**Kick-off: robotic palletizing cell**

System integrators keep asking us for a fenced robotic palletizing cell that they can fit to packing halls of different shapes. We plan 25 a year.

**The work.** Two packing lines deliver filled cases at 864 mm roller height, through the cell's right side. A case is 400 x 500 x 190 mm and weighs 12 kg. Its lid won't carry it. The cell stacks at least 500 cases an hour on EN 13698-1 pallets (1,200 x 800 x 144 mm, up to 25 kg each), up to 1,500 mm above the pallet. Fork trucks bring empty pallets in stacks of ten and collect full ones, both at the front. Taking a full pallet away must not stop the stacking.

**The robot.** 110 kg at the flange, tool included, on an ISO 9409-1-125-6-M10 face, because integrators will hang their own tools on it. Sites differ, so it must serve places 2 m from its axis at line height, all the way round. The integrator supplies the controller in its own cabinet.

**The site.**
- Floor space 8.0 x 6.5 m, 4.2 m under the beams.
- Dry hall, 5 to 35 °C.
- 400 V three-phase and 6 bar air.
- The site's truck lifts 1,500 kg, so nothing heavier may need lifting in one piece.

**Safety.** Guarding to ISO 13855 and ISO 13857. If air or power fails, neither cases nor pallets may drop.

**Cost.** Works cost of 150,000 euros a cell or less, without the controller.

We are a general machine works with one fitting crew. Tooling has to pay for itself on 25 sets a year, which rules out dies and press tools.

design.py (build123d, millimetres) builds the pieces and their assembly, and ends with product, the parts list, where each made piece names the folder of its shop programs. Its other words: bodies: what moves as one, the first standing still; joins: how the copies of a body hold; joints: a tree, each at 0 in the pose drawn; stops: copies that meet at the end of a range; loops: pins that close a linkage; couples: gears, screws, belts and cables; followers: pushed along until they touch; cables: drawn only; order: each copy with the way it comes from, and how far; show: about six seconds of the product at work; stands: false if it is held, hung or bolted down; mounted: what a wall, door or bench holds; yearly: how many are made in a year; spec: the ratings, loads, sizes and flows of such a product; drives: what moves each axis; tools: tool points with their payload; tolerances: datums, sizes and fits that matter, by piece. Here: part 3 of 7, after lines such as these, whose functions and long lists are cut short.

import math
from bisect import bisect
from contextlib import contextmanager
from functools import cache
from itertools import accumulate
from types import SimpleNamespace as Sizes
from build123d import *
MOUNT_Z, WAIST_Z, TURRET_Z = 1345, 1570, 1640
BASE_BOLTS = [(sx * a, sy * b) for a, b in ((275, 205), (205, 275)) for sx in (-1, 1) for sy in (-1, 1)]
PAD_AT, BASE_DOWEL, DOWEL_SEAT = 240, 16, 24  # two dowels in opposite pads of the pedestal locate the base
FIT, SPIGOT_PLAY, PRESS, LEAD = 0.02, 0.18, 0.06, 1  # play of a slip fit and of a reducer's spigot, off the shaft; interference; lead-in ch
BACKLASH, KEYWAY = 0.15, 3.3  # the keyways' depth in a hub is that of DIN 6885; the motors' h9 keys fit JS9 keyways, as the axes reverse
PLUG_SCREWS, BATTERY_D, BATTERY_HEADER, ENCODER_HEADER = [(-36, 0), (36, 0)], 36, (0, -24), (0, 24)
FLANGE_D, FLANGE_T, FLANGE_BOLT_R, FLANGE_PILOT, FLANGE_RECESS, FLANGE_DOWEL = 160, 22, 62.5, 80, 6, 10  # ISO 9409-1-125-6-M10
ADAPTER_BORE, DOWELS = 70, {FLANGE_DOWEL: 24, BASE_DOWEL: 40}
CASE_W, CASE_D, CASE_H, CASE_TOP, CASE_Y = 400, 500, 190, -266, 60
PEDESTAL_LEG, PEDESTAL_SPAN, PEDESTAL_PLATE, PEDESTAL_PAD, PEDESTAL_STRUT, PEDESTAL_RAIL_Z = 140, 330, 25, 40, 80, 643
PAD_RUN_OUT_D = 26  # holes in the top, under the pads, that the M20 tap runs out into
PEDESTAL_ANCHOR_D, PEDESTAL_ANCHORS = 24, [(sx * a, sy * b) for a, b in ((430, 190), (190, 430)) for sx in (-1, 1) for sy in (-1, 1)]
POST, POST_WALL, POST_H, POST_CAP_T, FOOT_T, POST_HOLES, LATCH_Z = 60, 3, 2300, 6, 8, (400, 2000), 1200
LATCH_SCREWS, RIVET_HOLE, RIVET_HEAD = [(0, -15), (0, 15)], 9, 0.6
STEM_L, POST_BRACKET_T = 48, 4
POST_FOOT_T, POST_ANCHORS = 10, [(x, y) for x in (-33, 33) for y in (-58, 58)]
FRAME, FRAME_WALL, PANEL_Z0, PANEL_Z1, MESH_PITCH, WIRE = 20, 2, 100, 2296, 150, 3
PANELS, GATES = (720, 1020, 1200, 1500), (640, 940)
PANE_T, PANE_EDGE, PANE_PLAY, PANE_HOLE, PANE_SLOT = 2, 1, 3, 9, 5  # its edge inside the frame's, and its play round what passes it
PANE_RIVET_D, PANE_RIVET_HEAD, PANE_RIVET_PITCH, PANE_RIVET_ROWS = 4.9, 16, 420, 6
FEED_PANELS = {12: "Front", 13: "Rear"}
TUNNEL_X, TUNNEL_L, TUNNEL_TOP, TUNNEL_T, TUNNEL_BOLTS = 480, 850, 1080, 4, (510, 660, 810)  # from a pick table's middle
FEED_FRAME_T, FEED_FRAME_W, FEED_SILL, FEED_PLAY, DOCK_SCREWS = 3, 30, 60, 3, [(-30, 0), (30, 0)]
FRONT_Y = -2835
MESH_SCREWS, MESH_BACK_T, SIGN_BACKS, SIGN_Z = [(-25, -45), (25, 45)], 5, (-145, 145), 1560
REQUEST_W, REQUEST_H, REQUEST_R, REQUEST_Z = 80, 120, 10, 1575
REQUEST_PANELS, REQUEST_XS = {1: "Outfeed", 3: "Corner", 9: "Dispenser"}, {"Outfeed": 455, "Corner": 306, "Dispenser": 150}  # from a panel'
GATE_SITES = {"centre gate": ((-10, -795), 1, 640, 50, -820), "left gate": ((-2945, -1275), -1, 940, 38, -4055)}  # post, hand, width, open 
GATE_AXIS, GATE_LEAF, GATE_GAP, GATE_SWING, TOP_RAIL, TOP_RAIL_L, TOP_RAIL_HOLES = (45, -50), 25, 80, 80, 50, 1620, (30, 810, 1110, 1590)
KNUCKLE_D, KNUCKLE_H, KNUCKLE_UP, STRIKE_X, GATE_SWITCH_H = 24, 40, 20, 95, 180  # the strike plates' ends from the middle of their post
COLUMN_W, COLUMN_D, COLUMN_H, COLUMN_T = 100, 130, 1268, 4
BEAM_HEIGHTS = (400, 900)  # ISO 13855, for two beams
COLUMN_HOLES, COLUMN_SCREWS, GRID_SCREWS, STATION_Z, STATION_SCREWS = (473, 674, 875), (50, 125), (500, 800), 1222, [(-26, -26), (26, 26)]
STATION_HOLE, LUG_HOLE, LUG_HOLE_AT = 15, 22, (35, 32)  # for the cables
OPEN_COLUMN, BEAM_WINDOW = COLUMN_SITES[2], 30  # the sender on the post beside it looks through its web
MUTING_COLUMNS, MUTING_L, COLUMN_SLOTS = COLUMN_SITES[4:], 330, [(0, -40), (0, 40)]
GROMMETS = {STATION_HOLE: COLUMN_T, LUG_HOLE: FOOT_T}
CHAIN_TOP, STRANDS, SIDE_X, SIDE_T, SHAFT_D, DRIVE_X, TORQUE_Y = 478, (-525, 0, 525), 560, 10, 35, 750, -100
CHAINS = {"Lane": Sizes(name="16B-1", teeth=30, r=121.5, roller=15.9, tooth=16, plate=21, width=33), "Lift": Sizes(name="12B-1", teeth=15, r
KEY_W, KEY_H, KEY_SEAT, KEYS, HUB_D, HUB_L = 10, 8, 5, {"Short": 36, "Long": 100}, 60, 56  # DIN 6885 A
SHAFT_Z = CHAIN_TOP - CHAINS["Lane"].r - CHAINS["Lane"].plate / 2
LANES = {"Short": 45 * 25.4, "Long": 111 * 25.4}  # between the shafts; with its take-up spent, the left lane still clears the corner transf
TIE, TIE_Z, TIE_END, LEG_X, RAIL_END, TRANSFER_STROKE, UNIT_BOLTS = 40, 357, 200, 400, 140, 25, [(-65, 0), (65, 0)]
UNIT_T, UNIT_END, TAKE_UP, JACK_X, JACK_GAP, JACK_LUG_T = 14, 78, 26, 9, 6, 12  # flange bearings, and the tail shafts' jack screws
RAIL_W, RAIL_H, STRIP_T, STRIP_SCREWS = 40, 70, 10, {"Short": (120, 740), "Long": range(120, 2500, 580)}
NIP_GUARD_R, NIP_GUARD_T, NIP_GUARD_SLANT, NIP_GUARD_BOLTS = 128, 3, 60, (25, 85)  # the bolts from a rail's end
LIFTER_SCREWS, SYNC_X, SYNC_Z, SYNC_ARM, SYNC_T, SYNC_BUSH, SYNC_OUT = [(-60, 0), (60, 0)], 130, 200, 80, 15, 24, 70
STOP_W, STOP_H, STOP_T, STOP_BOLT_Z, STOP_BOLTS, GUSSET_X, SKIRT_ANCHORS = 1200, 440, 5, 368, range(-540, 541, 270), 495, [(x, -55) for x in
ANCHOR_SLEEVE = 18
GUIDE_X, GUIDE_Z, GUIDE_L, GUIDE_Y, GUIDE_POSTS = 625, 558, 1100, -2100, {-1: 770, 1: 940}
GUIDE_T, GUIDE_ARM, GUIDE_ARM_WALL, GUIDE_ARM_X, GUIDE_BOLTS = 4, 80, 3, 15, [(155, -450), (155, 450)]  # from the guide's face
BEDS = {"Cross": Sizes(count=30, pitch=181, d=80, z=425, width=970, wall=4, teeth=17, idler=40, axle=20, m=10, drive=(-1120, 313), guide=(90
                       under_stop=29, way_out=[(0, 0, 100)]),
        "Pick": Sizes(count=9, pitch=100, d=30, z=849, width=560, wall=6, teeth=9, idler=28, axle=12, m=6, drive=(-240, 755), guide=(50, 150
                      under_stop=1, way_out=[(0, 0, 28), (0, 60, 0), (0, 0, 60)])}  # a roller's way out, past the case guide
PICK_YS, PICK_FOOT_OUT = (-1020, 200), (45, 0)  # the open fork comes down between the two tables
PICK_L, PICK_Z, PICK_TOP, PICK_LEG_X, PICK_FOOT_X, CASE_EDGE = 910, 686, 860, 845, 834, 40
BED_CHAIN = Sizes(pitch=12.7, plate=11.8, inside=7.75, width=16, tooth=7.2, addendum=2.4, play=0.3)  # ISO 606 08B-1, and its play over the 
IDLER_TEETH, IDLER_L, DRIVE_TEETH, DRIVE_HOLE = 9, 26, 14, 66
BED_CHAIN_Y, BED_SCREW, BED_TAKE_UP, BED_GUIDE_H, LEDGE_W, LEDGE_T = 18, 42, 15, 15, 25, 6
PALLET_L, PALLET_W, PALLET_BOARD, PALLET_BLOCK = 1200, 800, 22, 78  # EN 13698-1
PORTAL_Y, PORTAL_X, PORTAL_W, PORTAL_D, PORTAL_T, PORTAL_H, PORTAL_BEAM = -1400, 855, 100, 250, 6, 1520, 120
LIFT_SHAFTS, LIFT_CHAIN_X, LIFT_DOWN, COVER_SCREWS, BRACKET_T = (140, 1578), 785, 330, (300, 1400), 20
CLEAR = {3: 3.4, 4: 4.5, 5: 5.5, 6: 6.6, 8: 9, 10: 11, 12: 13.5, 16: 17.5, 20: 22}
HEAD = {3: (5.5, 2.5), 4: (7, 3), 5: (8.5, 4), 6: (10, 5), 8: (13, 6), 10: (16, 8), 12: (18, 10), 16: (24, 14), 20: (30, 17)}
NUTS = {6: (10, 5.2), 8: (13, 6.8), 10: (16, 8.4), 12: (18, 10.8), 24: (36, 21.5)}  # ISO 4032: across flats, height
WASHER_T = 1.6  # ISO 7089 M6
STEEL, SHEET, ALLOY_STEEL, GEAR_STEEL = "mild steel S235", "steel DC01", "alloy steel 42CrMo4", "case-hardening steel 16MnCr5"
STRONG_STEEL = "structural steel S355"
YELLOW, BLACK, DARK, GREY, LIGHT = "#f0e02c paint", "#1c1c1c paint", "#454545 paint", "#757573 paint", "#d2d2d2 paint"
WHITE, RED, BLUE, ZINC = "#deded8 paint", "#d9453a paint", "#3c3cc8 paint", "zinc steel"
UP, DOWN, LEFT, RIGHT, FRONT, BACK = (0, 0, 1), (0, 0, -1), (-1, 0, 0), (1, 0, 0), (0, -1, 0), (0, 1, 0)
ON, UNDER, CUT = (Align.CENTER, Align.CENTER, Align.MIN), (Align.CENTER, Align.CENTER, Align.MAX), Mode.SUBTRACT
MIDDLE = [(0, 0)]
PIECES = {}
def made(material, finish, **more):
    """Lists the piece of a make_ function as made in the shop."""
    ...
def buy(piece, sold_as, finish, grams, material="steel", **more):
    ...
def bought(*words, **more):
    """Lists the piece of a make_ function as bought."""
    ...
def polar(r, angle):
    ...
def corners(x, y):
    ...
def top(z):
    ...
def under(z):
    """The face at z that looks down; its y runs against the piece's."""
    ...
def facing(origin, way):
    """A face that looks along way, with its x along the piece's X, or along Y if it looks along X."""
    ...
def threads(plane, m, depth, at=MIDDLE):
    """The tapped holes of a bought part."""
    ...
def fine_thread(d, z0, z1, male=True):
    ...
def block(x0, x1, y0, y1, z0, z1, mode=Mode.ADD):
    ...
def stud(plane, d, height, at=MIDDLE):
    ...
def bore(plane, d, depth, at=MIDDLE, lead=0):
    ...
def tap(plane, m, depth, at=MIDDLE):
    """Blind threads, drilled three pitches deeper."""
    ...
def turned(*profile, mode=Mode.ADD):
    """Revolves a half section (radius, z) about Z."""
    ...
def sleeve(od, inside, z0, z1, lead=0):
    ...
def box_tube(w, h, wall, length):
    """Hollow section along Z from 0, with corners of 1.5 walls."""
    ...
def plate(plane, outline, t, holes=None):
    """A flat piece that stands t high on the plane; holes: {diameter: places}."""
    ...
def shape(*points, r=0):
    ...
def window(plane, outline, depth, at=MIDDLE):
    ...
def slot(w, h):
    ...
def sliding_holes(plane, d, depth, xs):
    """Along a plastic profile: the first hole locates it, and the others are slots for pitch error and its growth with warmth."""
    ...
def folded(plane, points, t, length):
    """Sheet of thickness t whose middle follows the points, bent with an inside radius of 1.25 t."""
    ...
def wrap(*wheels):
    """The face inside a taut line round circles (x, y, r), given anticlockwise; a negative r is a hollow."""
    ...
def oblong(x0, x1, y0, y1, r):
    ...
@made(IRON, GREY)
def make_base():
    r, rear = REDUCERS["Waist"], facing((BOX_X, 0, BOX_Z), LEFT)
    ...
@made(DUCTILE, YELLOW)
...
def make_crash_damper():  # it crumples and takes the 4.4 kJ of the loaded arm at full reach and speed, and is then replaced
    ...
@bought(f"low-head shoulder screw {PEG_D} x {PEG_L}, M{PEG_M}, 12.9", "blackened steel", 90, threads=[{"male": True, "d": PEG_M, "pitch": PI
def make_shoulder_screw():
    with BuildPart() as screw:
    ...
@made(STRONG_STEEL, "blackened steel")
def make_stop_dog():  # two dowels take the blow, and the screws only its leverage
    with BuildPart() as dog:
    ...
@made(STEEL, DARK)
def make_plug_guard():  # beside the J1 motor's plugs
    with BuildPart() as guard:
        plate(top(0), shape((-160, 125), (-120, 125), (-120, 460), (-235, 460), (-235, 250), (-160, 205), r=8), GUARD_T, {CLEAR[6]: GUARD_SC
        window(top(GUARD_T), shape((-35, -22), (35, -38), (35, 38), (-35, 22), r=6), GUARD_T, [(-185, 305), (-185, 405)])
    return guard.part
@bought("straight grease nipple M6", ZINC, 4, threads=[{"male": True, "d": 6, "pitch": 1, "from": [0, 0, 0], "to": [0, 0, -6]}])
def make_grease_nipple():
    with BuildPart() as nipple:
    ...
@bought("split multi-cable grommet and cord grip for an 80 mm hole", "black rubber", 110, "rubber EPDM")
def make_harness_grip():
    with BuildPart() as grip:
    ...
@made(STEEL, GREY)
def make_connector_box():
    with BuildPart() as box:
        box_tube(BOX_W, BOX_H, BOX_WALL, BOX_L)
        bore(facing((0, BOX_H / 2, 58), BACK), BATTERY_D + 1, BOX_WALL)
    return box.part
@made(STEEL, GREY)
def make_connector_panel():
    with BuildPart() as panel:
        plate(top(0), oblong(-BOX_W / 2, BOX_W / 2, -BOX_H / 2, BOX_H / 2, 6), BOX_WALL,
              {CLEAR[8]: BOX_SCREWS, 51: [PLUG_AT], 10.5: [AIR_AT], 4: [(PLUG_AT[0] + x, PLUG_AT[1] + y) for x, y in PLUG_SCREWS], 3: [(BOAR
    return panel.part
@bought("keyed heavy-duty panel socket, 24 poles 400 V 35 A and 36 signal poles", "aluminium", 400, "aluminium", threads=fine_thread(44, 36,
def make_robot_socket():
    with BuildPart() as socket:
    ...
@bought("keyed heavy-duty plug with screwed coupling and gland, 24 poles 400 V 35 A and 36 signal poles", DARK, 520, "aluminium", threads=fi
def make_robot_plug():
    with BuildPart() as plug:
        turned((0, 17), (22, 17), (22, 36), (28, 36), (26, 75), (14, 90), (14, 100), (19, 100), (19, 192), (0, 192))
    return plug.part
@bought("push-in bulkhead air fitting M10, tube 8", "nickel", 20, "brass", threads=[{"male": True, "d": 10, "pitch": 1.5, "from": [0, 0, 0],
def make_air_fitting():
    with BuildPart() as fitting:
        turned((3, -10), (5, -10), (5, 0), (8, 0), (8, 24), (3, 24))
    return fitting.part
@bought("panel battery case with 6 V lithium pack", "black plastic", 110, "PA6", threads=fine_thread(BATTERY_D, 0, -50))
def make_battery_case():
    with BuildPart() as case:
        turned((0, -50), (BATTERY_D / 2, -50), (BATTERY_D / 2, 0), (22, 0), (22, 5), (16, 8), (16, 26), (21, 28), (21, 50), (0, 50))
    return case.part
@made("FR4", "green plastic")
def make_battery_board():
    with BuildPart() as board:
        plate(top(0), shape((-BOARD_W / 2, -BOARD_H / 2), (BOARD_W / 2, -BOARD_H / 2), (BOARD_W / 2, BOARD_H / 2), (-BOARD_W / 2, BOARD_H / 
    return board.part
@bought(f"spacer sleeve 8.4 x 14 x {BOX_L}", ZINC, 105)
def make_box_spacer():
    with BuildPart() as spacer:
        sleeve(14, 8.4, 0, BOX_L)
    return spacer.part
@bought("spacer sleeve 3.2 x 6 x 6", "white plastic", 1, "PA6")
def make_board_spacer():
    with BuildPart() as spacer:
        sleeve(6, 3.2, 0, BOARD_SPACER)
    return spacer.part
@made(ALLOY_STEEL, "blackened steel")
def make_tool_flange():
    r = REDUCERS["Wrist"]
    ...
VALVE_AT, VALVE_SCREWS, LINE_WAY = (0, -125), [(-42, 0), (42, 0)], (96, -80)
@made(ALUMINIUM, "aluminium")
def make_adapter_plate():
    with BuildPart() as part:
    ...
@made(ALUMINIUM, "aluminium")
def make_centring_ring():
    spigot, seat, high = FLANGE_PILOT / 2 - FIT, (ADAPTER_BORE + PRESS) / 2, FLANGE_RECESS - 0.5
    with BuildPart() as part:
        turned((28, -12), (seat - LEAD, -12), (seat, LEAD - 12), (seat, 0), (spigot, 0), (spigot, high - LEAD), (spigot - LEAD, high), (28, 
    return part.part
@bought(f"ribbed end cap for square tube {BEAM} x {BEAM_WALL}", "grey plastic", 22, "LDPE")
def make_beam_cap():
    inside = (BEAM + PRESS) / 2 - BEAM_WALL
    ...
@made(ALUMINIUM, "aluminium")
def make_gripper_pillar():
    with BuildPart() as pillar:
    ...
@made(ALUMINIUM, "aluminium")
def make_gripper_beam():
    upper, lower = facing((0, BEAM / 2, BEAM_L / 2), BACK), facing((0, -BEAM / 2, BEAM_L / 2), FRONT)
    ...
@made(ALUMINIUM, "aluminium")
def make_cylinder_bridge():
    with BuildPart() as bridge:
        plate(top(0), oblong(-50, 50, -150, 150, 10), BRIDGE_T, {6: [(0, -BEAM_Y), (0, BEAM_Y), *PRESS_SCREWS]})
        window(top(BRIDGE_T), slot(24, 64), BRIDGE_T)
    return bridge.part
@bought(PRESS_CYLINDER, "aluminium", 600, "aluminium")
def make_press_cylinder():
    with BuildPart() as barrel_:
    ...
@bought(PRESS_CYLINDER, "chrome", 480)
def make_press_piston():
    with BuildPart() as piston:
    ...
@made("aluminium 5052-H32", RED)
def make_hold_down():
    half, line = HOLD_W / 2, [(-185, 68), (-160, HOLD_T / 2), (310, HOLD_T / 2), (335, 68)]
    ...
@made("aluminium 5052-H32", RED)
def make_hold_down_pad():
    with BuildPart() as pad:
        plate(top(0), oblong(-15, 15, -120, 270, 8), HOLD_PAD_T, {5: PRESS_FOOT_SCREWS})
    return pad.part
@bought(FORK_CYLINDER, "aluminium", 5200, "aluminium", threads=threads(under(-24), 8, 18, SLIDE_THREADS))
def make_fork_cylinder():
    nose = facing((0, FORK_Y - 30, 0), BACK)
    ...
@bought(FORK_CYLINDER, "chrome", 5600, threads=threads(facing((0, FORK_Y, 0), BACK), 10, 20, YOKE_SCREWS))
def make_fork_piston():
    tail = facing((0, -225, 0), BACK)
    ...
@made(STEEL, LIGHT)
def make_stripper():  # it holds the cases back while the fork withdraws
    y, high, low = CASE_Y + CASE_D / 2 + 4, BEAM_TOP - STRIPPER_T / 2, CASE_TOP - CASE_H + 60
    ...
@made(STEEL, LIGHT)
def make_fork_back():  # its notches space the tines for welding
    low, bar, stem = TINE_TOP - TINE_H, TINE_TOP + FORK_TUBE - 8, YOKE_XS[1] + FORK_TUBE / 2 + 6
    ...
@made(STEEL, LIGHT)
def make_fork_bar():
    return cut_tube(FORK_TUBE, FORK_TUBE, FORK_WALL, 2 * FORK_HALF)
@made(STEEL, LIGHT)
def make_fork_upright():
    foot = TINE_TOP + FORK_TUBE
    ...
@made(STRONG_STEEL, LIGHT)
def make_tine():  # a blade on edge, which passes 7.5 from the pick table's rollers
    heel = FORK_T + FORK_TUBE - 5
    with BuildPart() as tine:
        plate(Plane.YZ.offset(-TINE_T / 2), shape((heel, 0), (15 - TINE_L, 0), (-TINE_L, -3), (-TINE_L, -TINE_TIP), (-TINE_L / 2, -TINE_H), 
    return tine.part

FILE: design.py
@bought("valve terminal, two 5/2 solenoid valves 24 V 2 W with regulators, bus node with 8 inputs, and silencers", "light grey plastic", 450, "PA6")
def make_valve_terminal():
    with BuildPart() as valves:
        plate(top(0), oblong(-50, 50, -20, 20, 3), 20, {CLEAR[5]: VALVE_SCREWS})
        for x in (-34, -10, 14):
            block(x, x + 21, -20, 20, 20, 56)
    return valves.part


@bought("cardboard case 400 x 500 x 190, filled", "#dcc8a4 paint", 12000, "card", prop=True)
def make_case():
    with BuildPart() as case:
        Box(CASE_W, CASE_D, CASE_H, align=ON)
        fillet(case.edges(), 24)
    return case.part


# ======== Standard fasteners

@cache
def make_screw(m, length):
    (head, key), r = HEAD[m], m / 2
    with BuildPart() as screw:
        turned((0, -length), (r - 0.5, -length), (r, 0.5 - length), (r, 0), (head / 2, 0), (head / 2, 0.9 * m), (head / 2 - 0.09 * m, m), (0, m))
        with BuildSketch(top(m)):
            RegularPolygon(key / 2, 6, major_radius=False)
        extrude(amount=-0.55 * m, mode=CUT)
    return screw.part


@cache
def make_set_screw(m):
    with BuildPart() as screw:
        turned((0, -m), (0.4 * m, -m), (m / 2, -0.9 * m), (m / 2, 0), (0, 0))
        with BuildSketch():
            RegularPolygon(m / 4, 6, major_radius=False)
        extrude(amount=-0.39 * m, mode=CUT)
    return screw.part


@cache
def make_panel_nut(d):
    with BuildPart() as nut:
        with BuildSketch():
            RegularPolygon(d / 2 + 3, 6, major_radius=False)
            Circle(d / 2, mode=CUT)
        extrude(amount=5)
    return nut.part


for d in (10, 22, BATTERY_D):
    buy(f"Panel nut M{d}", f"back nut M{d}x1.5, 5 thick", "nickel", d / 2, "brass", threads=fine_thread(d, 0, 5, False))


@cache
def make_nut(m):
    flats, height = NUTS[m]
    with BuildPart() as nut:
        with BuildSketch():
            RegularPolygon(flats / 2, 6, major_radius=False)
            Circle(m / 2, mode=CUT)
        extrude(amount=height)
    return nut.part


@bought("blind rivet nut M6, reduced head, sheet 0.5-3, knurled", ZINC, 3, set=True, threads=threads(top(-4.7), 6, 6.5))
def make_rivet_nut():  # as set in a post's wall
    with BuildPart() as nut:
        turned((3, -11.2), (4.45, -11.2), (4.45, -4.6), (6, -4.6), (6, -POST_WALL), (4.5, -POST_WALL), (4.5, 0), (4.95, 0), (4.95, RIVET_HEAD), (3.6, RIVET_HEAD), (3.6, -4.7), (3, -4.7))
    return nut.part


@cache
def make_grommet(d):
    r, t = d / 2, GROMMETS[d]
    with BuildPart() as grommet:
        turned((r - 2, -t - 2), (r, -t - 2), (r + 1, -t), (r, -t), (r, 0), (r + 2, 0), (r + 2, 2), (r - 2, 2))
    return grommet.part


for d, t in GROMMETS.items():
    buy(f"Grommet {d}", f"rubber grommet for a {d} mm hole, {t} mm panel", "black rubber", d * t / 30, "rubber", flexible=True)


@cache
def make_dowel(d):
    with BuildPart() as dowel:
        sleeve(d, 0, 0, DOWELS[d], 0.5)
    return dowel.part


PIECES.update({name: {"bought": f"ISO2338 {d}x{DOWELS[d]}"} for name, d in (("Dowel", FLANGE_DOWEL), ("Base dowel", BASE_DOWEL), ("Dog dowel", BASE_DOWEL))})
PIECES.update({f"Set screw M{m}": {"bought": f"ISO4026 M{m}x{m}"} for m in (6, 8)})


@cache
def make_washer():
    with BuildPart() as washer:
        sleeve(12, 6.4, 0, WASHER_T)
    return washer.part


PIECES["Washer M6"] = {"bought": "ISO7089 M6"}


@bought("large washer 13 x 37 x 3", ZINC, 22)
def make_large_washer():
    with BuildPart() as washer:
        sleeve(37, 13, 0, 3)
    return washer.part


def anchor_bolt(m, shank, grip, washer):  # its shank in the floor is left off
    flats, height = NUTS[m]
    with BuildPart() as part:
        stud(under(0), shank, grip)
        stud(top(0), m, washer + height + m / 2)
        sleeve(2 * m, 0, 0, washer)
        with BuildSketch(top(washer)):
            RegularPolygon(flats / 2, 6, major_radius=False)
        extrude(amount=height)
    return part.part


@bought(f"sleeve anchor bolt M12, sleeve {ANCHOR_SLEEVE}, with washer and nut", ZINC, 45)
def make_floor_anchor():
    return anchor_bolt(12, ANCHOR_SLEEVE, STOP_T, 2.5)


@bought(f"resin anchor bolt M{PEDESTAL_ANCHOR_D}, 8.8, with washer and nut", ZINC, 350)
def make_pedestal_anchor():
    return anchor_bolt(PEDESTAL_ANCHOR_D, PEDESTAL_ANCHOR_D, PEDESTAL_PLATE, 4)


# ======== Pedestal

def cut_tube(w, h, wall, length, *holes):
    """A length of hollow section; holes: (way, diameter, places along it), through both walls."""
    with BuildPart() as tube:
        box_tube(w, h, wall, length)
        for way, d, places in holes:
            for z in places:
                bore(facing(Vector(way) * (w + h) + Vector(0, 0, z), way), d, 2 * (w + h))
    return tube.part


def cut_plate(w, h, t, r, holes=None):
    with BuildPart() as part:
        plate(top(0), oblong(-w / 2, w / 2, -h / 2, h / 2, r), t, holes)
    return part.part


PEDESTAL_H = MOUNT_Z - PEDESTAL_PAD - 2 * PEDESTAL_PLATE
PEDESTAL_RAIL = PEDESTAL_SPAN - (PEDESTAL_LEG + PEDESTAL_STRUT) / 2


@made(STEEL, BLACK)
def make_pedestal_foot():
    return cut_plate(930, 930, PEDESTAL_PLATE, 20, {440: MIDDLE, PEDESTAL_ANCHOR_D + 2: PEDESTAL_ANCHORS})


@made(STEEL, BLACK)
def make_pedestal_top():
    return cut_plate(830, 830, PEDESTAL_PLATE, 20, {380: MIDDLE, PAD_RUN_OUT_D: BASE_BOLTS})


@made(STEEL, BLACK)
def make_pedestal_leg():
    return cut_tube(PEDESTAL_LEG, PEDESTAL_LEG, 8, PEDESTAL_H, (RIGHT, 6.6, (60,)))


@made(STEEL, BLACK)
def make_pedestal_strut():
    return cut_tube(PEDESTAL_STRUT, 100, 8, PEDESTAL_H, (RIGHT, 6.6, (60, PEDESTAL_RAIL_Z - PEDESTAL_PLATE)))


@made(STEEL, BLACK)
def make_pedestal_rail():
    return cut_tube(70, 120, 5, PEDESTAL_RAIL)


@made(STEEL, DARK)
def make_pedestal_pad():  # the four are faced, tapped and reamed together, after welding
    with BuildPart() as pad:
        Box(160, 160, PEDESTAL_PAD, align=ON)
        bore(top(PEDESTAL_PAD), 20, PEDESTAL_PAD, [(x - PAD_AT, y - PAD_AT) for x, y in BASE_BOLTS if x > 0 and y > 0])
        bore(top(PEDESTAL_PAD), BASE_DOWEL, PEDESTAL_PAD)
    return pad.part


# ======== Fence and gates

LATCH_HOLES = tuple(LATCH_Z + z for _, z in LATCH_SCREWS)


@made(STEEL, YELLOW)
def make_fence_post():
    panels, fittings = ([z - POST_FOOT_T for z in heights] for heights in (POST_HOLES, GRID_SCREWS + LATCH_HOLES))
    return cut_tube(POST, POST, POST_WALL, POST_H - POST_FOOT_T - POST_CAP_T, (RIGHT, RIVET_HOLE, panels + fittings), (BACK, RIVET_HOLE, panels))


@made(STEEL, YELLOW)
def make_post_foot():
    return cut_plate(100, 160, POST_FOOT_T, 8, {13: POST_ANCHORS})


@made(STEEL, YELLOW)
def make_post_cap():
    return cut_plate(POST, POST, POST_CAP_T, 4.5, {6: MIDDLE})


@bought(f"spacer sleeve 6.4 x 25 x {STEM_L}", "aluminium", 60, "aluminium")
def make_bracket_stem():
    with BuildPart() as stem:
        sleeve(25, 6.4, 0, STEM_L)
    return stem.part


@made(STEEL, LIGHT)
def make_post_bracket():  # it carries the user's lines over the corner post
    with BuildPart() as bracket:
        plate(top(0), oblong(-14, 100, -25, 25, 8), POST_BRACKET_T, {CLEAR[6]: MIDDLE})
    return bracket.part


def rivet_row(count, middle=0):
    return [middle + (k - (count - 1) / 2) * PANE_RIVET_PITCH for k in range(count)]


UPRIGHT_RIVETS = rivet_row(PANE_RIVET_ROWS, (PANEL_Z0 + PANEL_Z1) / 2)


def rail_rivets(width, middle=0):
    return rivet_row(round(width / PANE_RIVET_PITCH) - 1, middle)


def frame_tube(length, holes, way, rivets):
    """A tube of a panel's frame, with holes for the pane's rivets in the wall that looks along way."""
    with BuildPart() as tube:
        add(cut_tube(FRAME, FRAME, FRAME_WALL, length, holes))
        for z in rivets:
            bore(facing(Vector(way) * FRAME / 2 + Vector(0, 0, z), way), PANE_RIVET_D, FRAME_WALL)
    return tube.part


@made(STEEL, DARK)
def make_panel_upright():
    return frame_tube(PANEL_Z1 - PANEL_Z0, (RIGHT, CLEAR[6], [z - PANEL_Z0 for z in POST_HOLES + LATCH_HOLES]), BACK, [z - PANEL_Z0 for z in UPRIGHT_RIVETS])


def panel_gap(width):
    """A fixed panel bears on the heads of the posts' rivet nuts."""
    return RIVET_HEAD if width in PANELS else 0


def panel_rail(width):
    length = width - 2 * (FRAME + panel_gap(width))
    return frame_tube(length, (BACK, 3.4, (30,)), RIGHT, rail_rivets(width, length / 2))


@made(STEEL, DARK)
def make_panel_rail_640():
    return panel_rail(GATES[0])


@made(STEEL, DARK)
def make_panel_rail_940():
    return panel_rail(GATES[1])


@made(STEEL, DARK)
def make_panel_rail_720():
    return panel_rail(PANELS[0])


@made(STEEL, DARK)
def make_panel_rail_1020():
    return panel_rail(PANELS[1])


@made(STEEL, DARK)
def make_panel_rail_1200():
    return panel_rail(PANELS[2])


@made(STEEL, DARK)
def make_panel_rail_1500():
    return panel_rail(PANELS[3])


TUNNEL_HALF, TUNNEL_FOOT = (BEDS["Pick"].width + BEDS["Pick"].wall + TIE) / 2 + TUNNEL_T, PICK_Z - TIE
FEED_YS = {name: y + BEDS["Pick"].width / 2 for name, y in zip(FEED_PANELS.values(), PICK_YS)}
FEED_POST_Y = FRONT_Y + PANELS[2] + PANELS[3] + 2 * POST
FEED_MESH_YS = {name: FEED_POST_Y + hand * (POST + PANELS[3]) / 2 for name, hand in zip(FEED_YS, (-1, 1))}


def feed_opening(out, below):
    """The outline that lies out beyond a tunnel's play, and below under it."""
    half = TUNNEL_HALF + FEED_PLAY + out
    return oblong(-half, half, TUNNEL_FOOT - FEED_PLAY - below, TUNNEL_TOP + TUNNEL_T + FEED_PLAY + out, 4)


@cache
def make_mesh(width, feed=None):  # its wires are square and lie in one plane
    w, h = width - FRAME, PANEL_Z1 - PANEL_Z0 - FRAME
    across, high = round(w / MESH_PITCH), round(h / MESH_PITCH)
    with BuildPart() as mesh:
        with BuildSketch():
            Rectangle(w + WIRE, h + WIRE)
            with GridLocations(w / across, h / high, across, high):
                Rectangle(w / across - WIRE, h / high - WIRE, mode=CUT)
            if feed:
                with Locations((FEED_YS[feed] - FEED_MESH_YS[feed], -(PANEL_Z0 + PANEL_Z1) / 2)):
                    add(feed_opening(FEED_FRAME_W / 2, FEED_FRAME_W / 2), mode=CUT)
        extrude(amount=WIRE)
    return mesh.part


for width in PANELS + GATES:
    buy(f"Mesh {width}", f"welded wire mesh {MESH_PITCH} x {MESH_PITCH} x {WIRE}, sheet {width} wide", DARK, 1.8 * width, STEEL)
for name in FEED_YS:
    buy(f"{name} feed mesh", f"welded wire mesh {MESH_PITCH} x {MESH_PITCH} x {WIRE}, sheet {PANELS[3]} wide, cut out for the {name.lower()} conveyor", DARK, 1.7 * PANELS[3], STEEL)


def pane_rivets(width):
    """From the floor under a panel's middle: those of its two uprights, then those of its two rails."""
    x = width / 2 - panel_gap(width) - FRAME / 2
    return [[(hand * x, z) for z in UPRIGHT_RIVETS] for hand in (-1, 1)] + [[(x, z) for x in rail_rivets(width)] for z in (PANEL_Z0 + FRAME / 2, PANEL_Z1 - FRAME / 2)]


def clear_pane(width, *cut_outs, lip=-PANE_EDGE):
    """It hangs in two level slots, an upright one centres it, and its other holes are wide, so that it can grow with warmth; cut_outs: (outline, places)."""
    half, (left, right, low, high) = width / 2 - panel_gap(width) + lip, pane_rivets(width)
    level, upright = [row.pop(len(row) // 2 - 1) for row in (left, right)], [low.pop(len(low) // 2)]
    with BuildPart() as pane:
        plate(top(0), oblong(-half, half, PANEL_Z0 + PANE_EDGE, PANEL_Z1 - PANE_EDGE, PANE_PLAY), PANE_T, {PANE_HOLE: left + right + low + high})
        for outline, places in ((slot(PANE_HOLE, PANE_SLOT), level), (slot(PANE_SLOT, PANE_HOLE), upright), *cut_outs):
            window(top(PANE_T), outline, PANE_T, places)
    return pane.part


def room_for(w, h, r=0):
    """A cut-out in a pane, with play round what passes it."""
    return oblong(-w / 2 - PANE_PLAY, w / 2 + PANE_PLAY, -h / 2 - PANE_PLAY, h / 2 + PANE_PLAY, r + PANE_PLAY)


def request_pane(name, width):
    return clear_pane(width, (room_for(REQUEST_W, REQUEST_H, REQUEST_R), [(REQUEST_XS[name] - width / 2, REQUEST_Z)]))


def feed_pane(name):
    return clear_pane(PANELS[3], (feed_opening(0, 0), [(FEED_YS[name] - FEED_MESH_YS[name], 0)]))


def gate_pane(name):
    """Its lips narrow the slots beside the posts, and are notched for the hinges and the strike plates."""
    _, hand, width, *_ = GATE_SITES[name]
    hinge_x = -hand * (width / 2 + GATE_LEAF)
    latch_x = hinge_x + hand * (width + GATE_GAP + POST - GATE_AXIS[0] - RIVET_HEAD)
    hinges = room_for(KNUCKLE_D, 2 * KNUCKLE_H + 4), [(hinge_x, z + hand * KNUCKLE_UP) for z in POST_HOLES]
    return clear_pane(width, hinges, (room_for(2 * STRIKE_X, GATE_SWITCH_H), [(latch_x, LATCH_Z)]), lip=GATE_LEAF)


@made("PET", "clear")
def make_pane_720():
    return clear_pane(PANELS[0])


@made("PET", "clear")
def make_pane_1020():
    return clear_pane(PANELS[1])


@made("PET", "clear")
def make_pane_1200():
    return clear_pane(PANELS[2])


@made("PET", "clear")
def make_outfeed_pane():
    return request_pane("Outfeed", PANELS[3])


@made("PET", "clear")
def make_corner_pane():
    return request_pane("Corner", PANELS[3])


@made("PET", "clear")
def make_dispenser_pane():
    return request_pane("Dispenser", PANELS[0])


@made("PET", "clear")
def make_front_feed_pane():
    return feed_pane("Front")


@made("PET", "clear")
def make_rear_feed_pane():
    return feed_pane("Rear")


@made("PET", "clear")
def make_centre_gate_pane():
    return gate_pane("centre gate")


@made("PET", "clear")
def make_left_gate_pane():
    return gate_pane("left gate")


@bought(f"blind rivet 4.8 x 10, large flange {PANE_RIVET_HEAD}, black aluminium, grip 4 to 6", DARK, 1.8, "aluminium", set=True)
def make_pane_rivet():  # as set with a spacing nose, which leaves the pane free to slide under its flange
    r, flange, back = PANE_RIVET_D / 2, PANE_RIVET_HEAD / 2, -PANE_T - FRAME_WALL
    with BuildPart() as rivet:
        turned((0, back - 6), (r, back - 6), (3.5, back - 2), (3.5, back), (r, back), (r, 0), (flange, 0), (flange, 0.7), (r, 2), (0, 2))
    return rivet.part


@made(STEEL, DARK)
def make_feed_frame():  # welded over the cut ends of the wires
    with BuildPart() as frame:
        plate(top(0), feed_opening(FEED_FRAME_W, FEED_SILL), FEED_FRAME_T, {CLEAR[4]: [(x, TUNNEL_FOOT - FEED_SILL / 2) for x, _ in DOCK_SCREWS]})
        window(top(FEED_FRAME_T), feed_opening(0, 0), FEED_FRAME_T)
    return frame.part


@made("PET", "clear")
def make_feed_tunnel():  # an arm's length long, and 26 higher than a case
    y, z = TUNNEL_HALF - TUNNEL_T / 2, TUNNEL_TOP + TUNNEL_T / 2
    with BuildPart() as tunnel:
        folded(Plane.YZ.offset(TUNNEL_X), [(-y, TUNNEL_FOOT), (-y, z), (y, z), (y, TUNNEL_FOOT)], TUNNEL_T, TUNNEL_L)
        bore(Plane.XZ.offset(TUNNEL_HALF), CLEAR[6], 2 * TUNNEL_HALF, [(x, TUNNEL_FOOT + TIE / 2) for x in TUNNEL_BOLTS])
    return tunnel.part

@bought("coded safety switch 24 V, two channels, for wiring in series, block 88 x 25 x 14", "light grey plastic", 70, "PBT", threads=threads(under(0), 4, 10, DOCK_SCREWS))
def make_dock_switch():  # the cell runs only while it sees the tag of the conveyor that fills the tunnel's lower half
    with BuildPart() as switch:
        plate(top(0), oblong(-44, 44, -12.5, 12.5, 3), 14)
        bore(under(0), 4, 10, DOCK_SCREWS)
    return switch.part


@made(STEEL, DARK)
def make_top_rail():
    with BuildPart() as rail:
        add(cut_tube(TOP_RAIL, TOP_RAIL, 2, TOP_RAIL_L, (BACK, CLEAR[6], TOP_RAIL_HOLES)))
        bore(facing((0, TOP_RAIL / 2, 0), BACK), HEAD[6][0] + 1, 2, [(0, -z) for z in TOP_RAIL_HOLES])  # the screws' heads pass
    return rail.part


def sector(r, start, end):
    return Face(Wire([Edge.make_line((0, 0), polar(r, start)), Edge.make_three_point_arc(polar(r, start), polar(r, (start + end) / 2), polar(r, end)), Edge.make_line(polar(r, end), (0, 0))]))


def hinge_pin(d, h):
    """The lower knuckle of a hinge with its pin."""
    turned((0, -h), (d / 2, -h), (d / 2, 0), (d / 4, 0), (d / 4, h + 0.1), (d / 3, h + 0.1), (d / 3, h + 2), (0, h + 2))


def hinge_eye(d, h):
    sleeve(d, 0, 0, h)
    bore(top(h), d / 2 + 0.1, h)


GATE_HINGE = "weld-on gate hinge 24 mm with stop"


@bought(GATE_HINGE, DARK, 280, STEEL)
def make_gate_hinge_pin():
    with BuildPart() as half:
        hinge_pin(KNUCKLE_D, KNUCKLE_H)
        extrude(sector(11.5, 150, 190), 4, UP)  # stop dog
        block(POST / 2 - GATE_AXIS[0], POST / 2 - GATE_AXIS[0] + 10, 0, 20 - GATE_AXIS[1], -38, -2)
    return half.part


@bought(GATE_HINGE, DARK, 240, STEEL)
def make_gate_hinge_eye():
    with BuildPart() as half:
        block(8, GATE_LEAF, -8, 8, 6, 38)
        block(GATE_LEAF - 12, GATE_LEAF, -8, 8, -35, 6)
        hinge_eye(KNUCKLE_D, KNUCKLE_H)
        window(top(4.2), sector(24, 150, 190 + GATE_SWING), 4.2)
    return half.part


@cache
def make_handle():
    with BuildPart() as handle:
        block(0, 15, -50, 7, -26, 26)
        block(-45, 15, -50, -16, -26, 26)
        plate(Plane.XZ.offset(50), oblong(-170, 5, -11, 11, 8), 18)
        bore(facing((0, 0, 0), LEFT), 6, 13, LATCH_SCREWS)
    return handle.part


for colour, paint in (("Yellow", YELLOW), ("Black", BLACK)):
    buy(f"{colour} handle", f"gate handle with coded actuator, {colour.lower()}", paint, 450, "zinc", threads=threads(facing((0, 0, 0), LEFT), 6, 13, LATCH_SCREWS))


@bought("coded gate interlock 24 V, two channels, with 500 N holding magnet and strike plates", "light grey plastic", 320, "PA6")
def make_gate_switch():
    with BuildPart() as switch:
        for z in (-GATE_SWITCH_H / 2, GATE_SWITCH_H / 2 - 60):  # strike plates
            block(-STRIKE_X, -POST / 2, -40, -30, z, z + 60)
        block(-50, -POST / 2, -40, 20, -GATE_SWITCH_H / 2, GATE_SWITCH_H / 2)
        for d, depth in ((CLEAR[6], 20), (11, 7)):
            bore(facing((-50, 0, 0), LEFT), d, depth, LATCH_SCREWS)
    return switch.part


@made("aluminium 5052-H32", "#c9c7cc paint")
def make_sign():
    return cut_plate(380, 490, 2, 8, {CLEAR[5]: [(x, z + y) for z in SIGN_BACKS for x, y in MESH_SCREWS]})


@bought(f"spacer ring 5.3 x 12 x {WIRE}", ZINC, 2)
def make_mesh_spacer():
    with BuildPart() as spacer:
        sleeve(12, 5.3, 0, WIRE)
    return spacer.part


@made(STEEL, DARK)
def make_mesh_back_plate():
    return cut_plate(70, 110, MESH_BACK_T, 6, {5: MESH_SCREWS})


@bought("access request button and muting lamp box 24 V 2 W", "light grey plastic", 220, "ABS")
def make_request_box():  # it only asks for a stop at the end of the cycle: the resets are on the desk, out of reach from inside
    with BuildPart() as box:
        plate(top(0), oblong(-REQUEST_W / 2, REQUEST_W / 2, -REQUEST_H / 2, REQUEST_H / 2, REQUEST_R), 45, {CLEAR[5]: MESH_SCREWS})
        bore(top(45), 10, 37, MESH_SCREWS)
        stud(top(45), 28, 12, [(0, -22), (0, 22)])
    return box.part


# ======== Light columns: open toward +X

@made(STEEL, YELLOW)
def make_light_column():
    x, y = (COLUMN_W - COLUMN_T) / 2, (COLUMN_D - COLUMN_T) / 2
    front = facing((0, -COLUMN_D / 2, 0), FRONT)
    with BuildPart() as column:
        folded(top(FOOT_T), [(COLUMN_W / 2, -y), (-x, -y), (-x, y), (COLUMN_W / 2, y)], COLUMN_T, COLUMN_H - FOOT_T - COLUMN_T)
        bore(front, 15, COLUMN_D, [(0, z) for z in (113, *COLUMN_HOLES)])
        window(front, slot(20, 7), COLUMN_D, [(0, z + off) for z in COLUMN_HOLES for _, off in COLUMN_SLOTS])
        bore(front, STATION_HOLE, COLUMN_T, [(0, STATION_Z)])
        bore(front, 4, COLUMN_T, [(a, STATION_Z + b) for a, b in STATION_SCREWS])
        back = facing((COLUMN_T - COLUMN_W / 2, 0, 0), RIGHT)
        bore(back, CLEAR[8], COLUMN_T, [(0, z) for z in COLUMN_SCREWS])
        bore(back, CLEAR[6], COLUMN_T, [(0, z) for z in GRID_SCREWS])
        bore(back, BEAM_WINDOW, COLUMN_T, [(0, z) for z in BEAM_HEIGHTS])
    return column.part


@made(STEEL, YELLOW)
def make_column_cap():
    return cut_plate(COLUMN_W, COLUMN_D, COLUMN_T, 6)


@made(STEEL, DARK)
def make_column_foot():
    return cut_plate(220, 170, FOOT_T, 10, {13: corners(88, 60)})


@made(STEEL, DARK)
def make_column_lug():
    with BuildPart() as lug:
        plate(Plane.YZ, shape((-75, FOOT_T), (75, FOOT_T), (55, 148), (-55, 148)), FOOT_T, {CLEAR[8]: [(0, z) for z in COLUMN_SCREWS], LUG_HOLE: [LUG_HOLE_AT]})
    return lug.part


@cache
def make_light_grid():
    with BuildPart() as bar:
        plate(top(297), oblong(0, 45, -24, 24, 5), 703)
        for z in (297, 988):  # end caps
            plate(top(z), oblong(0, 52, -26, 26, 5), 12)
        bore(facing((45, 0, 0), RIGHT), CLEAR[6], 45, [(0, z) for z in GRID_SCREWS])
        bore(facing((45, 0, 0), RIGHT), 24, 2, [(0, z) for z in BEAM_HEIGHTS])
    return bar.part


buy("Light grid", "two-beam safety light grid 24 V 5 W, type 4, beams 500 apart", "#f2c85a paint", 1400, "aluminium")


@bought("muting arm with two through-beam sensors 24 V 2 W, 200 apart", "aluminium", 450, "aluminium")
def make_muting_arm():  # a load that leaves breaks both beams before it reaches the light grid
    with BuildPart() as arm:
        plate(top(0), oblong(-18, 18, -52, 52, 6), 6, {CLEAR[6]: COLUMN_SLOTS})
        plate(top(6), oblong(-13, 13, -16, 16, 3), MUTING_L - 6)
        stud(facing((-15, 0, 0), RIGHT), 18, 30, [(0, MUTING_L - 30), (0, MUTING_L - 230)])
    return arm.part


@bought("safety laser scanner 24 V 7 W, 275 degrees, protective field 5.5 m, on its floor stand", "#f2c85a paint", 2600, "aluminium")
def make_area_scanner():  # it looks along +Y
    with BuildPart() as scanner:
        plate(top(0), oblong(-80, 80, -60, 60, 8), 5, {11: corners(65, 45)})
        block(-50, 50, -60, -55, 5, 250)
        plate(top(160), oblong(-56, 56, -56, 56, 20), 90)
        turned((0, 250), (38, 250), (50, 300), (50, 310), (0, 310))
    return scanner.part


STOP_STATION = "emergency stop box, 2 NC contacts 24 V"


@bought(STOP_STATION, "#e8e2d0 plastic", 140, "PC")
def make_stop_box():
    return cut_plate(72, 72, 55, 6, {CLEAR[4]: STATION_SCREWS, 22: MIDDLE})


@bought(STOP_STATION, "red plastic", 60, "PC")
def make_stop_knob():
    with BuildPart() as knob:
        turned((0, -40), (11, -40), (11, 0), (15, 0), (15, 16), (20, 18), (20, 26), (13, 32), (0, 33))
    return knob.part


# ======== Chain conveyors: the head shaft lies along X, over the origin

def side_plate(length):
    z, end, face = SHAFT_Z, length + TAKE_UP + 90, Plane.YZ.offset(SIDE_T)
    with BuildPart() as side:
        plate(Plane.YZ, shape((-125, z - 46), (90, z - 46), (130, z - 16), (length - 150, z - 16), (length - 110, z - 46), (end, z - 46), (end, z + 44), (-125, z + 44), r=8),
              SIDE_T, {12: [(off, z) for off, _ in UNIT_BOLTS]})
        window(face, slot(40, 140), SIDE_T, [(0, z + 50)])  # the shafts drop in here
        window(face, oblong(-20, TAKE_UP + 20, -20, 70, 19), SIDE_T, [(length, z)])
        window(face, slot(CLEAR[12] + TAKE_UP, CLEAR[12]), SIDE_T, [(length + off + TAKE_UP / 2, z) for off, _ in UNIT_BOLTS])
    return side.part


@made(STEEL, LIGHT)
def make_short_side_plate():
    return side_plate(LANES["Short"])


@made(STEEL, LIGHT)
def make_long_side_plate():
    return side_plate(LANES["Long"])


@made(STEEL, LIGHT)
def make_take_up_lug():
    with BuildPart() as lug:
        plate(top(0), shape((-JACK_X, -15), (15, -15), (15, 15), (-JACK_X, 15)), JACK_LUG_T, {8: MIDDLE})
    return lug.part


@made(STEEL, LIGHT)
def make_nut_plate():  # behind a tail bearing's slots
    with BuildPart() as part:
        plate(top(0), oblong(-82, 82, -20, 40, 6), SIDE_T, {12: UNIT_BOLTS})
        window(top(SIDE_T), slot(40, 140), SIDE_T, [(0, -50)])
    return part.part


RAIL_Z = TIE_Z + (TIE + RAIL_H) / 2
RAIL_LS = {size: round(length) - 2 * RAIL_END for size, length in LANES.items()}
TIE_HOLES = [x + off for x in (-LEG_X, LEG_X) for off, _ in LIFTER_SCREWS]


def chain_rail(size, bolts=()):
    with BuildPart() as rail:
        add(cut_tube(RAIL_W, RAIL_H, 3, RAIL_LS[size], (RIGHT, CLEAR[6], [*bolts, *(RAIL_LS[size] - z for z in bolts)])))
        bore(facing((0, -RAIL_H / 2, 0), FRONT), 5, 3, [(0, z) for z in STRIP_SCREWS[size]])
    return rail.part


@made(STEEL, LIGHT)
def make_short_chain_rail():
    return chain_rail("Short")


@made(STEEL, LIGHT)
def make_long_chain_rail():
    return chain_rail("Long", NIP_GUARD_BOLTS)


@made(STEEL, LIGHT)
def make_nip_guard():  # one each side of a front sprocket, 3.5 from the chain, shuts in both its nips
    r, end, low, hub = NIP_GUARD_R, RAIL_END + NIP_GUARD_BOLTS[1] + 25, TIE_Z + TIE / 2 + 4 - SHAFT_Z, HUB_D / 2 + 4
    x, z, _ = polar(-2 * r, NIP_GUARD_SLANT)
    with BuildPart() as guard:
        with BuildSketch(Plane.YZ):
            Circle(r)
            Polygon((0, -r), (80, -r), (TIE_END - TIE / 2 - 6, low), (end, low), (end, r), (0, r), align=None)
            add(wrap((0, 0, hub), (-TAKE_UP, 0, hub), (x - TAKE_UP, z, hub), (x, z, hub)), mode=CUT)  # it slides over the hub
            with Locations(*[(RAIL_END + y, RAIL_Z - SHAFT_Z) for y in NIP_GUARD_BOLTS]):
                Circle(CLEAR[6] / 2, mode=CUT)
        extrude(amount=NIP_GUARD_T)
    return guard.part


@cache
def make_wear_strip(size):  # its rib runs between the chain's plates
    with BuildPart() as strip:
        block(-17, 17, 0, RAIL_LS[size], 0, STRIP_T)
        block(-8, 8, 0, RAIL_LS[size], STRIP_T, STRIP_T + 2)
        for d, depth in ((CLEAR[5], STRIP_T + 2), (10, STRIP_T - 3)):
            sliding_holes(top(STRIP_T + 2).rotated((0, 0, 90)), d, depth, STRIP_SCREWS[size])
    return strip.part


for size, length in RAIL_LS.items():
    buy(f"{size} wear strip", f"UHMW-PE guide profile type T for 16B-1, {length} long", "black plastic", 0.35 * length, "HDPE")


@bought(f"UHMW-PE slide profile 40 x 15, {2 * SIDE_X} long", "black plastic", 580, "HDPE")
def make_return_strip():  # the long lanes' returning strands lie on it
    with BuildPart() as strip:
        plate(Plane.YZ.offset(-SIDE_X), shape((-20, 0), (20, 0), (20, 10), (10, 15), (-10, 15), (-20, 10)), 2 * SIDE_X)
        for d, depth in ((CLEAR[8], 15), (14, 9)):
            bore(top(15), d, depth, [(x, 0) for x in TIE_HOLES[::3]])
    return strip.part


@made(STEEL, DARK)
def make_cross_tie():
    return cut_tube(TIE, TIE, 4, 2 * SIDE_X, (BACK, CLEAR[8], [SIDE_X + x for x in TIE_HOLES]))


@made(STEEL, LIGHT)
def make_lane_leg():
    return cut_tube(TIE, TIE, 3, TIE_Z - TIE / 2 - FOOT_T)


@made(STEEL, LIGHT)
def make_leg_foot():
    return cut_plate(70, 130, FOOT_T, 8, {13: [(0, -45), (0, 0), (0, 45)]})


GEARBOX_HALF = 65
TORQUE_POST = DRIVE_X - GEARBOX_HALF - SIDE_X - SIDE_T
SHAFT_END = SIDE_X + SIDE_T + 45


@made(STEEL, LIGHT)
def make_torque_post():
    with BuildPart() as post:
        Cylinder(20, TORQUE_POST, align=ON)
        tap(top(TORQUE_POST), 12, 26)
    return post.part


def bright_bar(d, length):
    with BuildPart() as bar:
        Cylinder(d / 2, length, align=ON)
    return bar.part


SHAFTS = {"Head": (-SHAFT_END, DRIVE_X + GEARBOX_HALF, [*[(x, "Short") for x in STRANDS], (DRIVE_X, "Long")]),  # from, to, keys
          "Tail": (-SHAFT_END, SHAFT_END, [(x, "Short") for x in STRANDS]),
          "Lift": (PORTAL_T + 1 - PORTAL_X, PORTAL_X - PORTAL_T - 1, [(-LIFT_CHAIN_X, "Short"), (0, "Long"), (LIFT_CHAIN_X, "Short")])}
INSERT_GRUB, SPROCKET_GRUB, OUTPUT_GRUB, HUB_WALL, OUTPUT_D = 39, HUB_L / 2 - 6, GEARBOX_HALF + 7, (HUB_D - SHAFT_D) / 2, SHAFT_D + 15


def grub_seat(z):
    """Where a set screw bears on a shaft along Z."""
    return Plane((0, SHAFT_D / 2, z), RIGHT, BACK)


def keyed_shaft(name):
    start, end, keys = SHAFTS[name]
    with BuildPart() as shaft:
        stud(top(start), SHAFT_D, end - start)
        for z, size in keys:
            window(Plane.YZ.offset(SHAFT_D / 2), slot(KEY_W, KEYS[size]), KEY_SEAT, [(0, z)])
    return shaft.part


def shaft_bore(length):
    Cylinder(SHAFT_D / 2 + FIT, length, mode=CUT)
    block(0, SHAFT_D / 2 + KEYWAY, -KEY_W / 2, KEY_W / 2, -length / 2, length / 2, CUT)


@made("steel C45", "bright steel")
def make_head_shaft():
    return keyed_shaft("Head")


@made("steel C45", "bright steel")
def make_tail_shaft():
    return keyed_shaft("Tail")


@made("steel C45", "bright steel")
def make_lift_shaft():
    return keyed_shaft("Lift")


@made("steel C45", "bright steel")
def make_idler_shaft():
    return bright_bar(SHAFT_D, 2 * SHAFTS["Lift"][1])


@cache
def make_key(size):
    with BuildPart() as key:
        plate(Plane.YZ.offset(SHAFT_D / 2 - KEY_SEAT), slot(KEY_W - FIT, KEYS[size] - 0.2), KEY_H)
    return key.part


for size, length in KEYS.items():
    buy(f"{size} key", f"round-ended key {KEY_W} x {KEY_H} x {length} to DIN 6885", "bright steel", 0.6 * length, "steel C45")
BEARING_UNIT = f"two-bolt flange ball bearing, bore {SHAFT_D}, sealed"


@bought(BEARING_UNIT, GREY, 1000, "cast iron")
def make_bearing_housing():
    (left, _), (right, _) = UNIT_BOLTS
    with BuildPart() as housing:
        plate(top(0), wrap((left, 0, UNIT_END - right), (0, -0.1, 44.9), (right, 0, UNIT_END - right), (0, 0.1, 44.9)), UNIT_T, {14: UNIT_BOLTS})
        turned((0, UNIT_T), (43, UNIT_T), (41, 34), (0, 34))
        bore(top(34), 46.1, 34)
        bore(top(25.05), 54.1, 12.1)
    return housing.part


@bought(BEARING_UNIT, "bright steel", 250, "bearing steel 100Cr6", threads=threads(grub_seat(INSERT_GRUB).offset(5.5), 6, 5.5))
def make_bearing_insert():
    with BuildPart() as insert:
        sleeve(46, SHAFT_D + FIT, 1, 43.9)
        sleeve(54, SHAFT_D + FIT, 13, 25)
        bore(grub_seat(INSERT_GRUB).offset(6), 6, 7)
    return insert.part


@cache
def make_sprocket(size):
    c = CHAINS[size]
    with BuildPart() as wheel:
        with BuildSketch(top(-c.tooth / 2)):
            Circle(c.r + c.plate / 2 - 2)
            with PolarLocations(c.r, c.teeth):
                add(wrap((0, 0, c.roller / 2), (c.roller, 0, 0.8 * c.roller)), mode=CUT)
        extrude(amount=c.tooth)
        stud(top(8 - HUB_L / 2), HUB_D, HUB_L - 8)
        shaft_bore(HUB_L)
        bore(grub_seat(SPROCKET_GRUB).offset(HUB_WALL), 8, HUB_WALL + 1)
    return wheel.part


@cache
def make_chain(size, length):  # its links are drawn as one band that straddles the teeth
    c = CHAINS[size]
    with BuildPart() as chain:
        for r, width, mode in ((c.r + c.plate / 2, c.width, Mode.ADD), (c.r + c.plate / 2 - 1.95, c.tooth + 1, CUT), (c.r - c.plate / 2, c.width, CUT)):
            extrude(wrap((0, 0, r), (length, 0, r)), width / 2, both=True, mode=mode)
    return chain.part


for size, c in CHAINS.items():
    buy(f"{size} sprocket", f"sprocket {c.name}, {c.teeth} teeth, bore {SHAFT_D} with keyway", "steel", 0.4 * c.r ** 2 + 300, threads=threads(grub_seat(SPROCKET_GRUB).offset(HUB_WALL), 8, HUB_WALL))
for name, length in LANES.items():
    buy(f"{name} chain", f"conveyor roller chain 16B-1, straight plates, {round(2 * length / 25.4) + 30} pitches", "#3a3a3a paint", 5.4 * length + 2000)
buy("Lift chain", "roller chain 12B-1, 166 pitches with its anchor", "#3a3a3a paint", 3800)
GEARMOTOR, BED_MOTOR = "hollow-shaft bevel gear motor 400 V 0.75 kW with brake and encoder", f"worm gear motor 400 V 0.37 kW with brake, encoder and sprocket 08B-1 of {DRIVE_TEETH} teeth"


@bought(GEARMOTOR, BLUE, 12000, "cast iron")
def make_gearbox():
    with BuildPart() as case:
        plate(Plane.YZ.offset(-GEARBOX_HALF), shape((-75, -165), (90, -165), (90, 55), (-75, 55), (-118, 18), (-118, -18), (-75, -55), r=10), 2 * GEARBOX_HALF, {OUTPUT_D + 0.1: MIDDLE, CLEAR[12]: [(TORQUE_Y, 0)]})
        stud(facing((0, 90, 10), BACK), 150, 20)
        bore(facing((0, -118, -53), FRONT), CLEAR[10], 58, corners(45, 90))  # spare holes of its foot
        bore(Plane.YZ.offset(20.05), 70.1, 40.1)
    return case.part


def finned(plane, d, length):
    """A motor's frame, d over its cooling fins."""
    with BuildSketch(plane) as frame:
        Circle(d / 2 - 7)
        with PolarLocations(d / 2 - 5, 20, 9):
            Rectangle(10, 3)
    extrude(frame.sketch, length)


@bought(GEARMOTOR, "aluminium", 9000, "aluminium")
def make_gearbox_motor():
    with BuildPart() as motor:
        finned(facing((0, 110, 10), BACK), 126, 160)
        stud(facing((0, 270, 10), BACK), 138, 70)
        block(-40, 40, 140, 230, -85, -40)
    return motor.part


@bought(GEARMOTOR, "steel", 1500, threads=threads(grub_seat(-OUTPUT_GRUB).offset(7.5), 8, 7.5))
def make_gearbox_output():
    with BuildPart() as hub:
        sleeve(OUTPUT_D, 0, -OUTPUT_GRUB - 7, GEARBOX_HALF)
        Cylinder(35, 40)
        shaft_bore(3 * GEARBOX_HALF)
        bore(grub_seat(-OUTPUT_GRUB).offset(8), 8, 9)
    return hub.part


LIFTER = f"foot-mounted guided air cylinder 100 x {TRANSFER_STROKE}, single-acting, with throttle and two reed switches"
LIFTER_TOP, LIFTER_RODS = TIE_Z - TIE / 2, [(-78, 0), (0, 0), (78, 0)]


@bought(LIFTER, "aluminium", 7500, "aluminium")
def make_lifter_barrel():
    with BuildPart() as body:
        plate(top(0), oblong(-100, 100, -90, 90, 8), 12, {13: corners(75, 75)})
        plate(top(12), oblong(-100, 100, -57, 57, 12), 258)
        bore(top(270), 30.1, 100)
        bore(top(270), 30.1, 180, LIFTER_RODS[::2])
        bore(top(200), 100.1, 30 + TRANSFER_STROKE)
    return body.part


@bought(LIFTER, "chrome", 5500, threads=threads(top(LIFTER_TOP), 8, 18, LIFTER_SCREWS))
def make_lifter_piston():
    with BuildPart() as piston:
        plate(top(LIFTER_TOP - 22), oblong(-98, 98, -35, 35, 8), 22)
        turned((0, 170), (50, 170), (50, 200), (15, 200), (15, LIFTER_TOP - 22), (0, LIFTER_TOP - 22))
        stud(top(120), 30, LIFTER_TOP - 142, LIFTER_RODS[::2])
        bore(top(LIFTER_TOP), 8, 18, LIFTER_SCREWS)
    return piston.part


# A torsion shaft with an arm under each tie keeps a corner transfer level, wherever the pallet stands on it
SYNC_TILT = math.degrees(math.asin(TRANSFER_STROKE / 2 / SYNC_ARM))
SYNC_L = LANES["Short"] - 2 * (TIE_END - SYNC_OUT - SYNC_T - 45)


@made(STRONG_STEEL, "bright steel")
def make_sync_shaft():
    return bright_bar(SHAFT_D, SYNC_L)


@made(STEEL, "bright steel")
def make_sync_arm():
    with BuildPart() as arm:
        plate(top(0), wrap((0, 0, 34), (SYNC_ARM, 0, 22)), SYNC_T, {SHAFT_D + 0.2: MIDDLE, 12: [(SYNC_ARM, 0)]})
    return arm.part


@made(STEEL, DARK)
def make_sync_fork():
    z = SYNC_Z + TRANSFER_STROKE / 2
    with BuildPart() as fork:
        plate(Plane.XZ.offset(-SYNC_T / 2), shape((-32, z - 30), (32, z - 30), (32, LIFTER_TOP), (-32, LIFTER_TOP)), SYNC_T)
        window(Plane.XZ.offset(SYNC_T / 2), slot(SYNC_BUSH + 8, SYNC_BUSH + 0.2), SYNC_T, [(0, z)])
    return fork.part


@made(STEEL, LIGHT)
def make_sync_stand():
    with BuildPart() as part:
        plate(top(-SYNC_T), shape((-35, FOOT_T - SYNC_Z), (35, FOOT_T - SYNC_Z), (88, -25), (88, 25), (40, 46), (-40, 46), (-88, 25), (-88, -25)), SYNC_T, {40: MIDDLE, 12: UNIT_BOLTS})
    return part.part


@bought(f"hardened bush 12 x {SYNC_BUSH} x 20", "ground steel", 52, "bearing steel 100Cr6")
def make_sync_bush():
    with BuildPart() as bush:
        sleeve(SYNC_BUSH, 12.1, 0, 20, 0.5)
    return bush.part


@made(STEEL, LIGHT)
def make_stop_skirt():
    with BuildPart() as skirt:
        folded(Plane.YZ.offset(-STOP_W / 2), [(-85, STOP_T / 2), (STOP_T / 2, STOP_T / 2), (STOP_T / 2, STOP_H)], STOP_T, STOP_W)
        bore(Plane.XZ, CLEAR[12], STOP_T, [(x, STOP_BOLT_Z) for x in STOP_BOLTS])
        bore(top(STOP_T), ANCHOR_SLEEVE + 1, STOP_T, SKIRT_ANCHORS)
    return skirt.part


@made(STEEL, LIGHT)
def make_stop_gusset():
    with BuildPart() as gusset:
        plate(Plane.YZ.offset(-4), shape((-80, STOP_T), (-12, STOP_T), (0, STOP_T + 12), (0, 158), (-10, 158), (-80, 16)), 8)
    return gusset.part


@made(STEEL, RED)
def make_stop_plate():
    with BuildPart() as part:
        folded(Plane.YZ.offset(-STOP_W / 2), [(-2, 311), (-2, 450), (32, 450)], 4, STOP_W)
        fillet(part.edges().filter_by(Axis.Y).group_by(Axis.Z)[0], 12)
        window(Plane.XZ.offset(4), slot(13, 84), 4, [(x, STOP_BOLT_Z) for x in STOP_BOLTS])
    return part.part


@made(STEEL, LIGHT)
def make_pallet_guide():  # its slots set it to the pallet
    half, (_, y) = GUIDE_T / 2, GUIDE_BOLTS[1]
    with BuildPart() as guide:
        folded(Plane.XZ.offset(-GUIDE_L / 2), [(190, half), (half, half), (half, 65), (55, 142)], GUIDE_T, GUIDE_L)
        fillet(guide.edges().filter_by(lambda edge: edge.length < GUIDE_T + 0.1).group_by(Axis.Z)[-1], 25)
        window(top(GUIDE_T), oblong(110, 250, 100 - y, y - 100, 20), GUIDE_T)
        window(top(GUIDE_T), slot(CLEAR[12] + 20, CLEAR[12]), GUIDE_T, GUIDE_BOLTS)
    return guide.part


@made(STEEL, LIGHT)
def make_guide_gusset():
    t = GUIDE_T
    with BuildPart() as gusset:
        plate(Plane.XZ.offset(-t / 2), shape((t + 8, t), (110, t), (110, 20), (62, 132), (52, 132), (t, 62), (t, t + 8)), t)
    return gusset.part


@made(STEEL, LIGHT)
def make_guide_arm():  # the guide's nut is reached through its open end
    with BuildPart() as arm:
        box_tube(GUIDE_ARM, GUIDE_ARM, GUIDE_ARM_WALL, 360)
        bore(facing((0, GUIDE_ARM / 2, GUIDE_BOLTS[0][0] - GUIDE_ARM_X), BACK), CLEAR[12], GUIDE_ARM_WALL)
    return arm.part


@made(STEEL, LIGHT)
def make_guide_post():
    return cut_tube(60, 60, 3, GUIDE_Z - GUIDE_ARM - FOOT_T)


@bought("Euro pallet EN 13698-1, 1200 x 800", "#eadfc8 paint", 22000, "pine", prop=True)
def make_pallet():
    t, half, deck = PALLET_BOARD, PALLET_L / 2, PALLET_BOARD + PALLET_BLOCK
    runners, bearers = ((-400, -300), (-72.5, 72.5), (300, 400)), ((-half, 145 - half), (-72.5, 72.5), (half - 145, half))
    with BuildPart() as pallet:
        for y in (*runners, (-236, -136), (136, 236)):
            block(-half, half, *y, deck + t, deck + 2 * t)
        for x in bearers:
            block(*x, -PALLET_W / 2, PALLET_W / 2, deck, deck + t)
        for y in runners:
            for x in bearers:
                block(*x, *y, t, deck)
            block(-half, half, *y, 0, t)
    return pallet.part


# ======== Roller beds: the rollers run along Y from the frame on the chain's side

def roller_xs(bed):
    return [(k - (bed.count - 1) / 2) * bed.pitch for k in range(bed.count)]


def drive_screws(bed, row):
    """The gearmotor's two upper screws (1), or its two lower ones (-1), which carry idlers."""
    return [(bed.drive[0] + off, bed.drive[1] + row * BED_SCREW) for off in (-BED_SCREW, BED_SCREW)]


def pitch_radius(teeth):
    return round(BED_CHAIN.pitch / 2 / math.sin(math.pi / teeth), 1)


def bed_sprocket(teeth, z, hub):
    """Its hub reaches the chain's plates; its teeth are drawn as a disc of their tip circle"""
    r = pitch_radius(teeth)
    sleeve(2 * r - BED_CHAIN.plate, 0, z - hub / 2, z + hub / 2)
    sleeve(2 * (r + BED_CHAIN.addendum), 0, z - BED_CHAIN.tooth / 2, z + BED_CHAIN.tooth / 2)
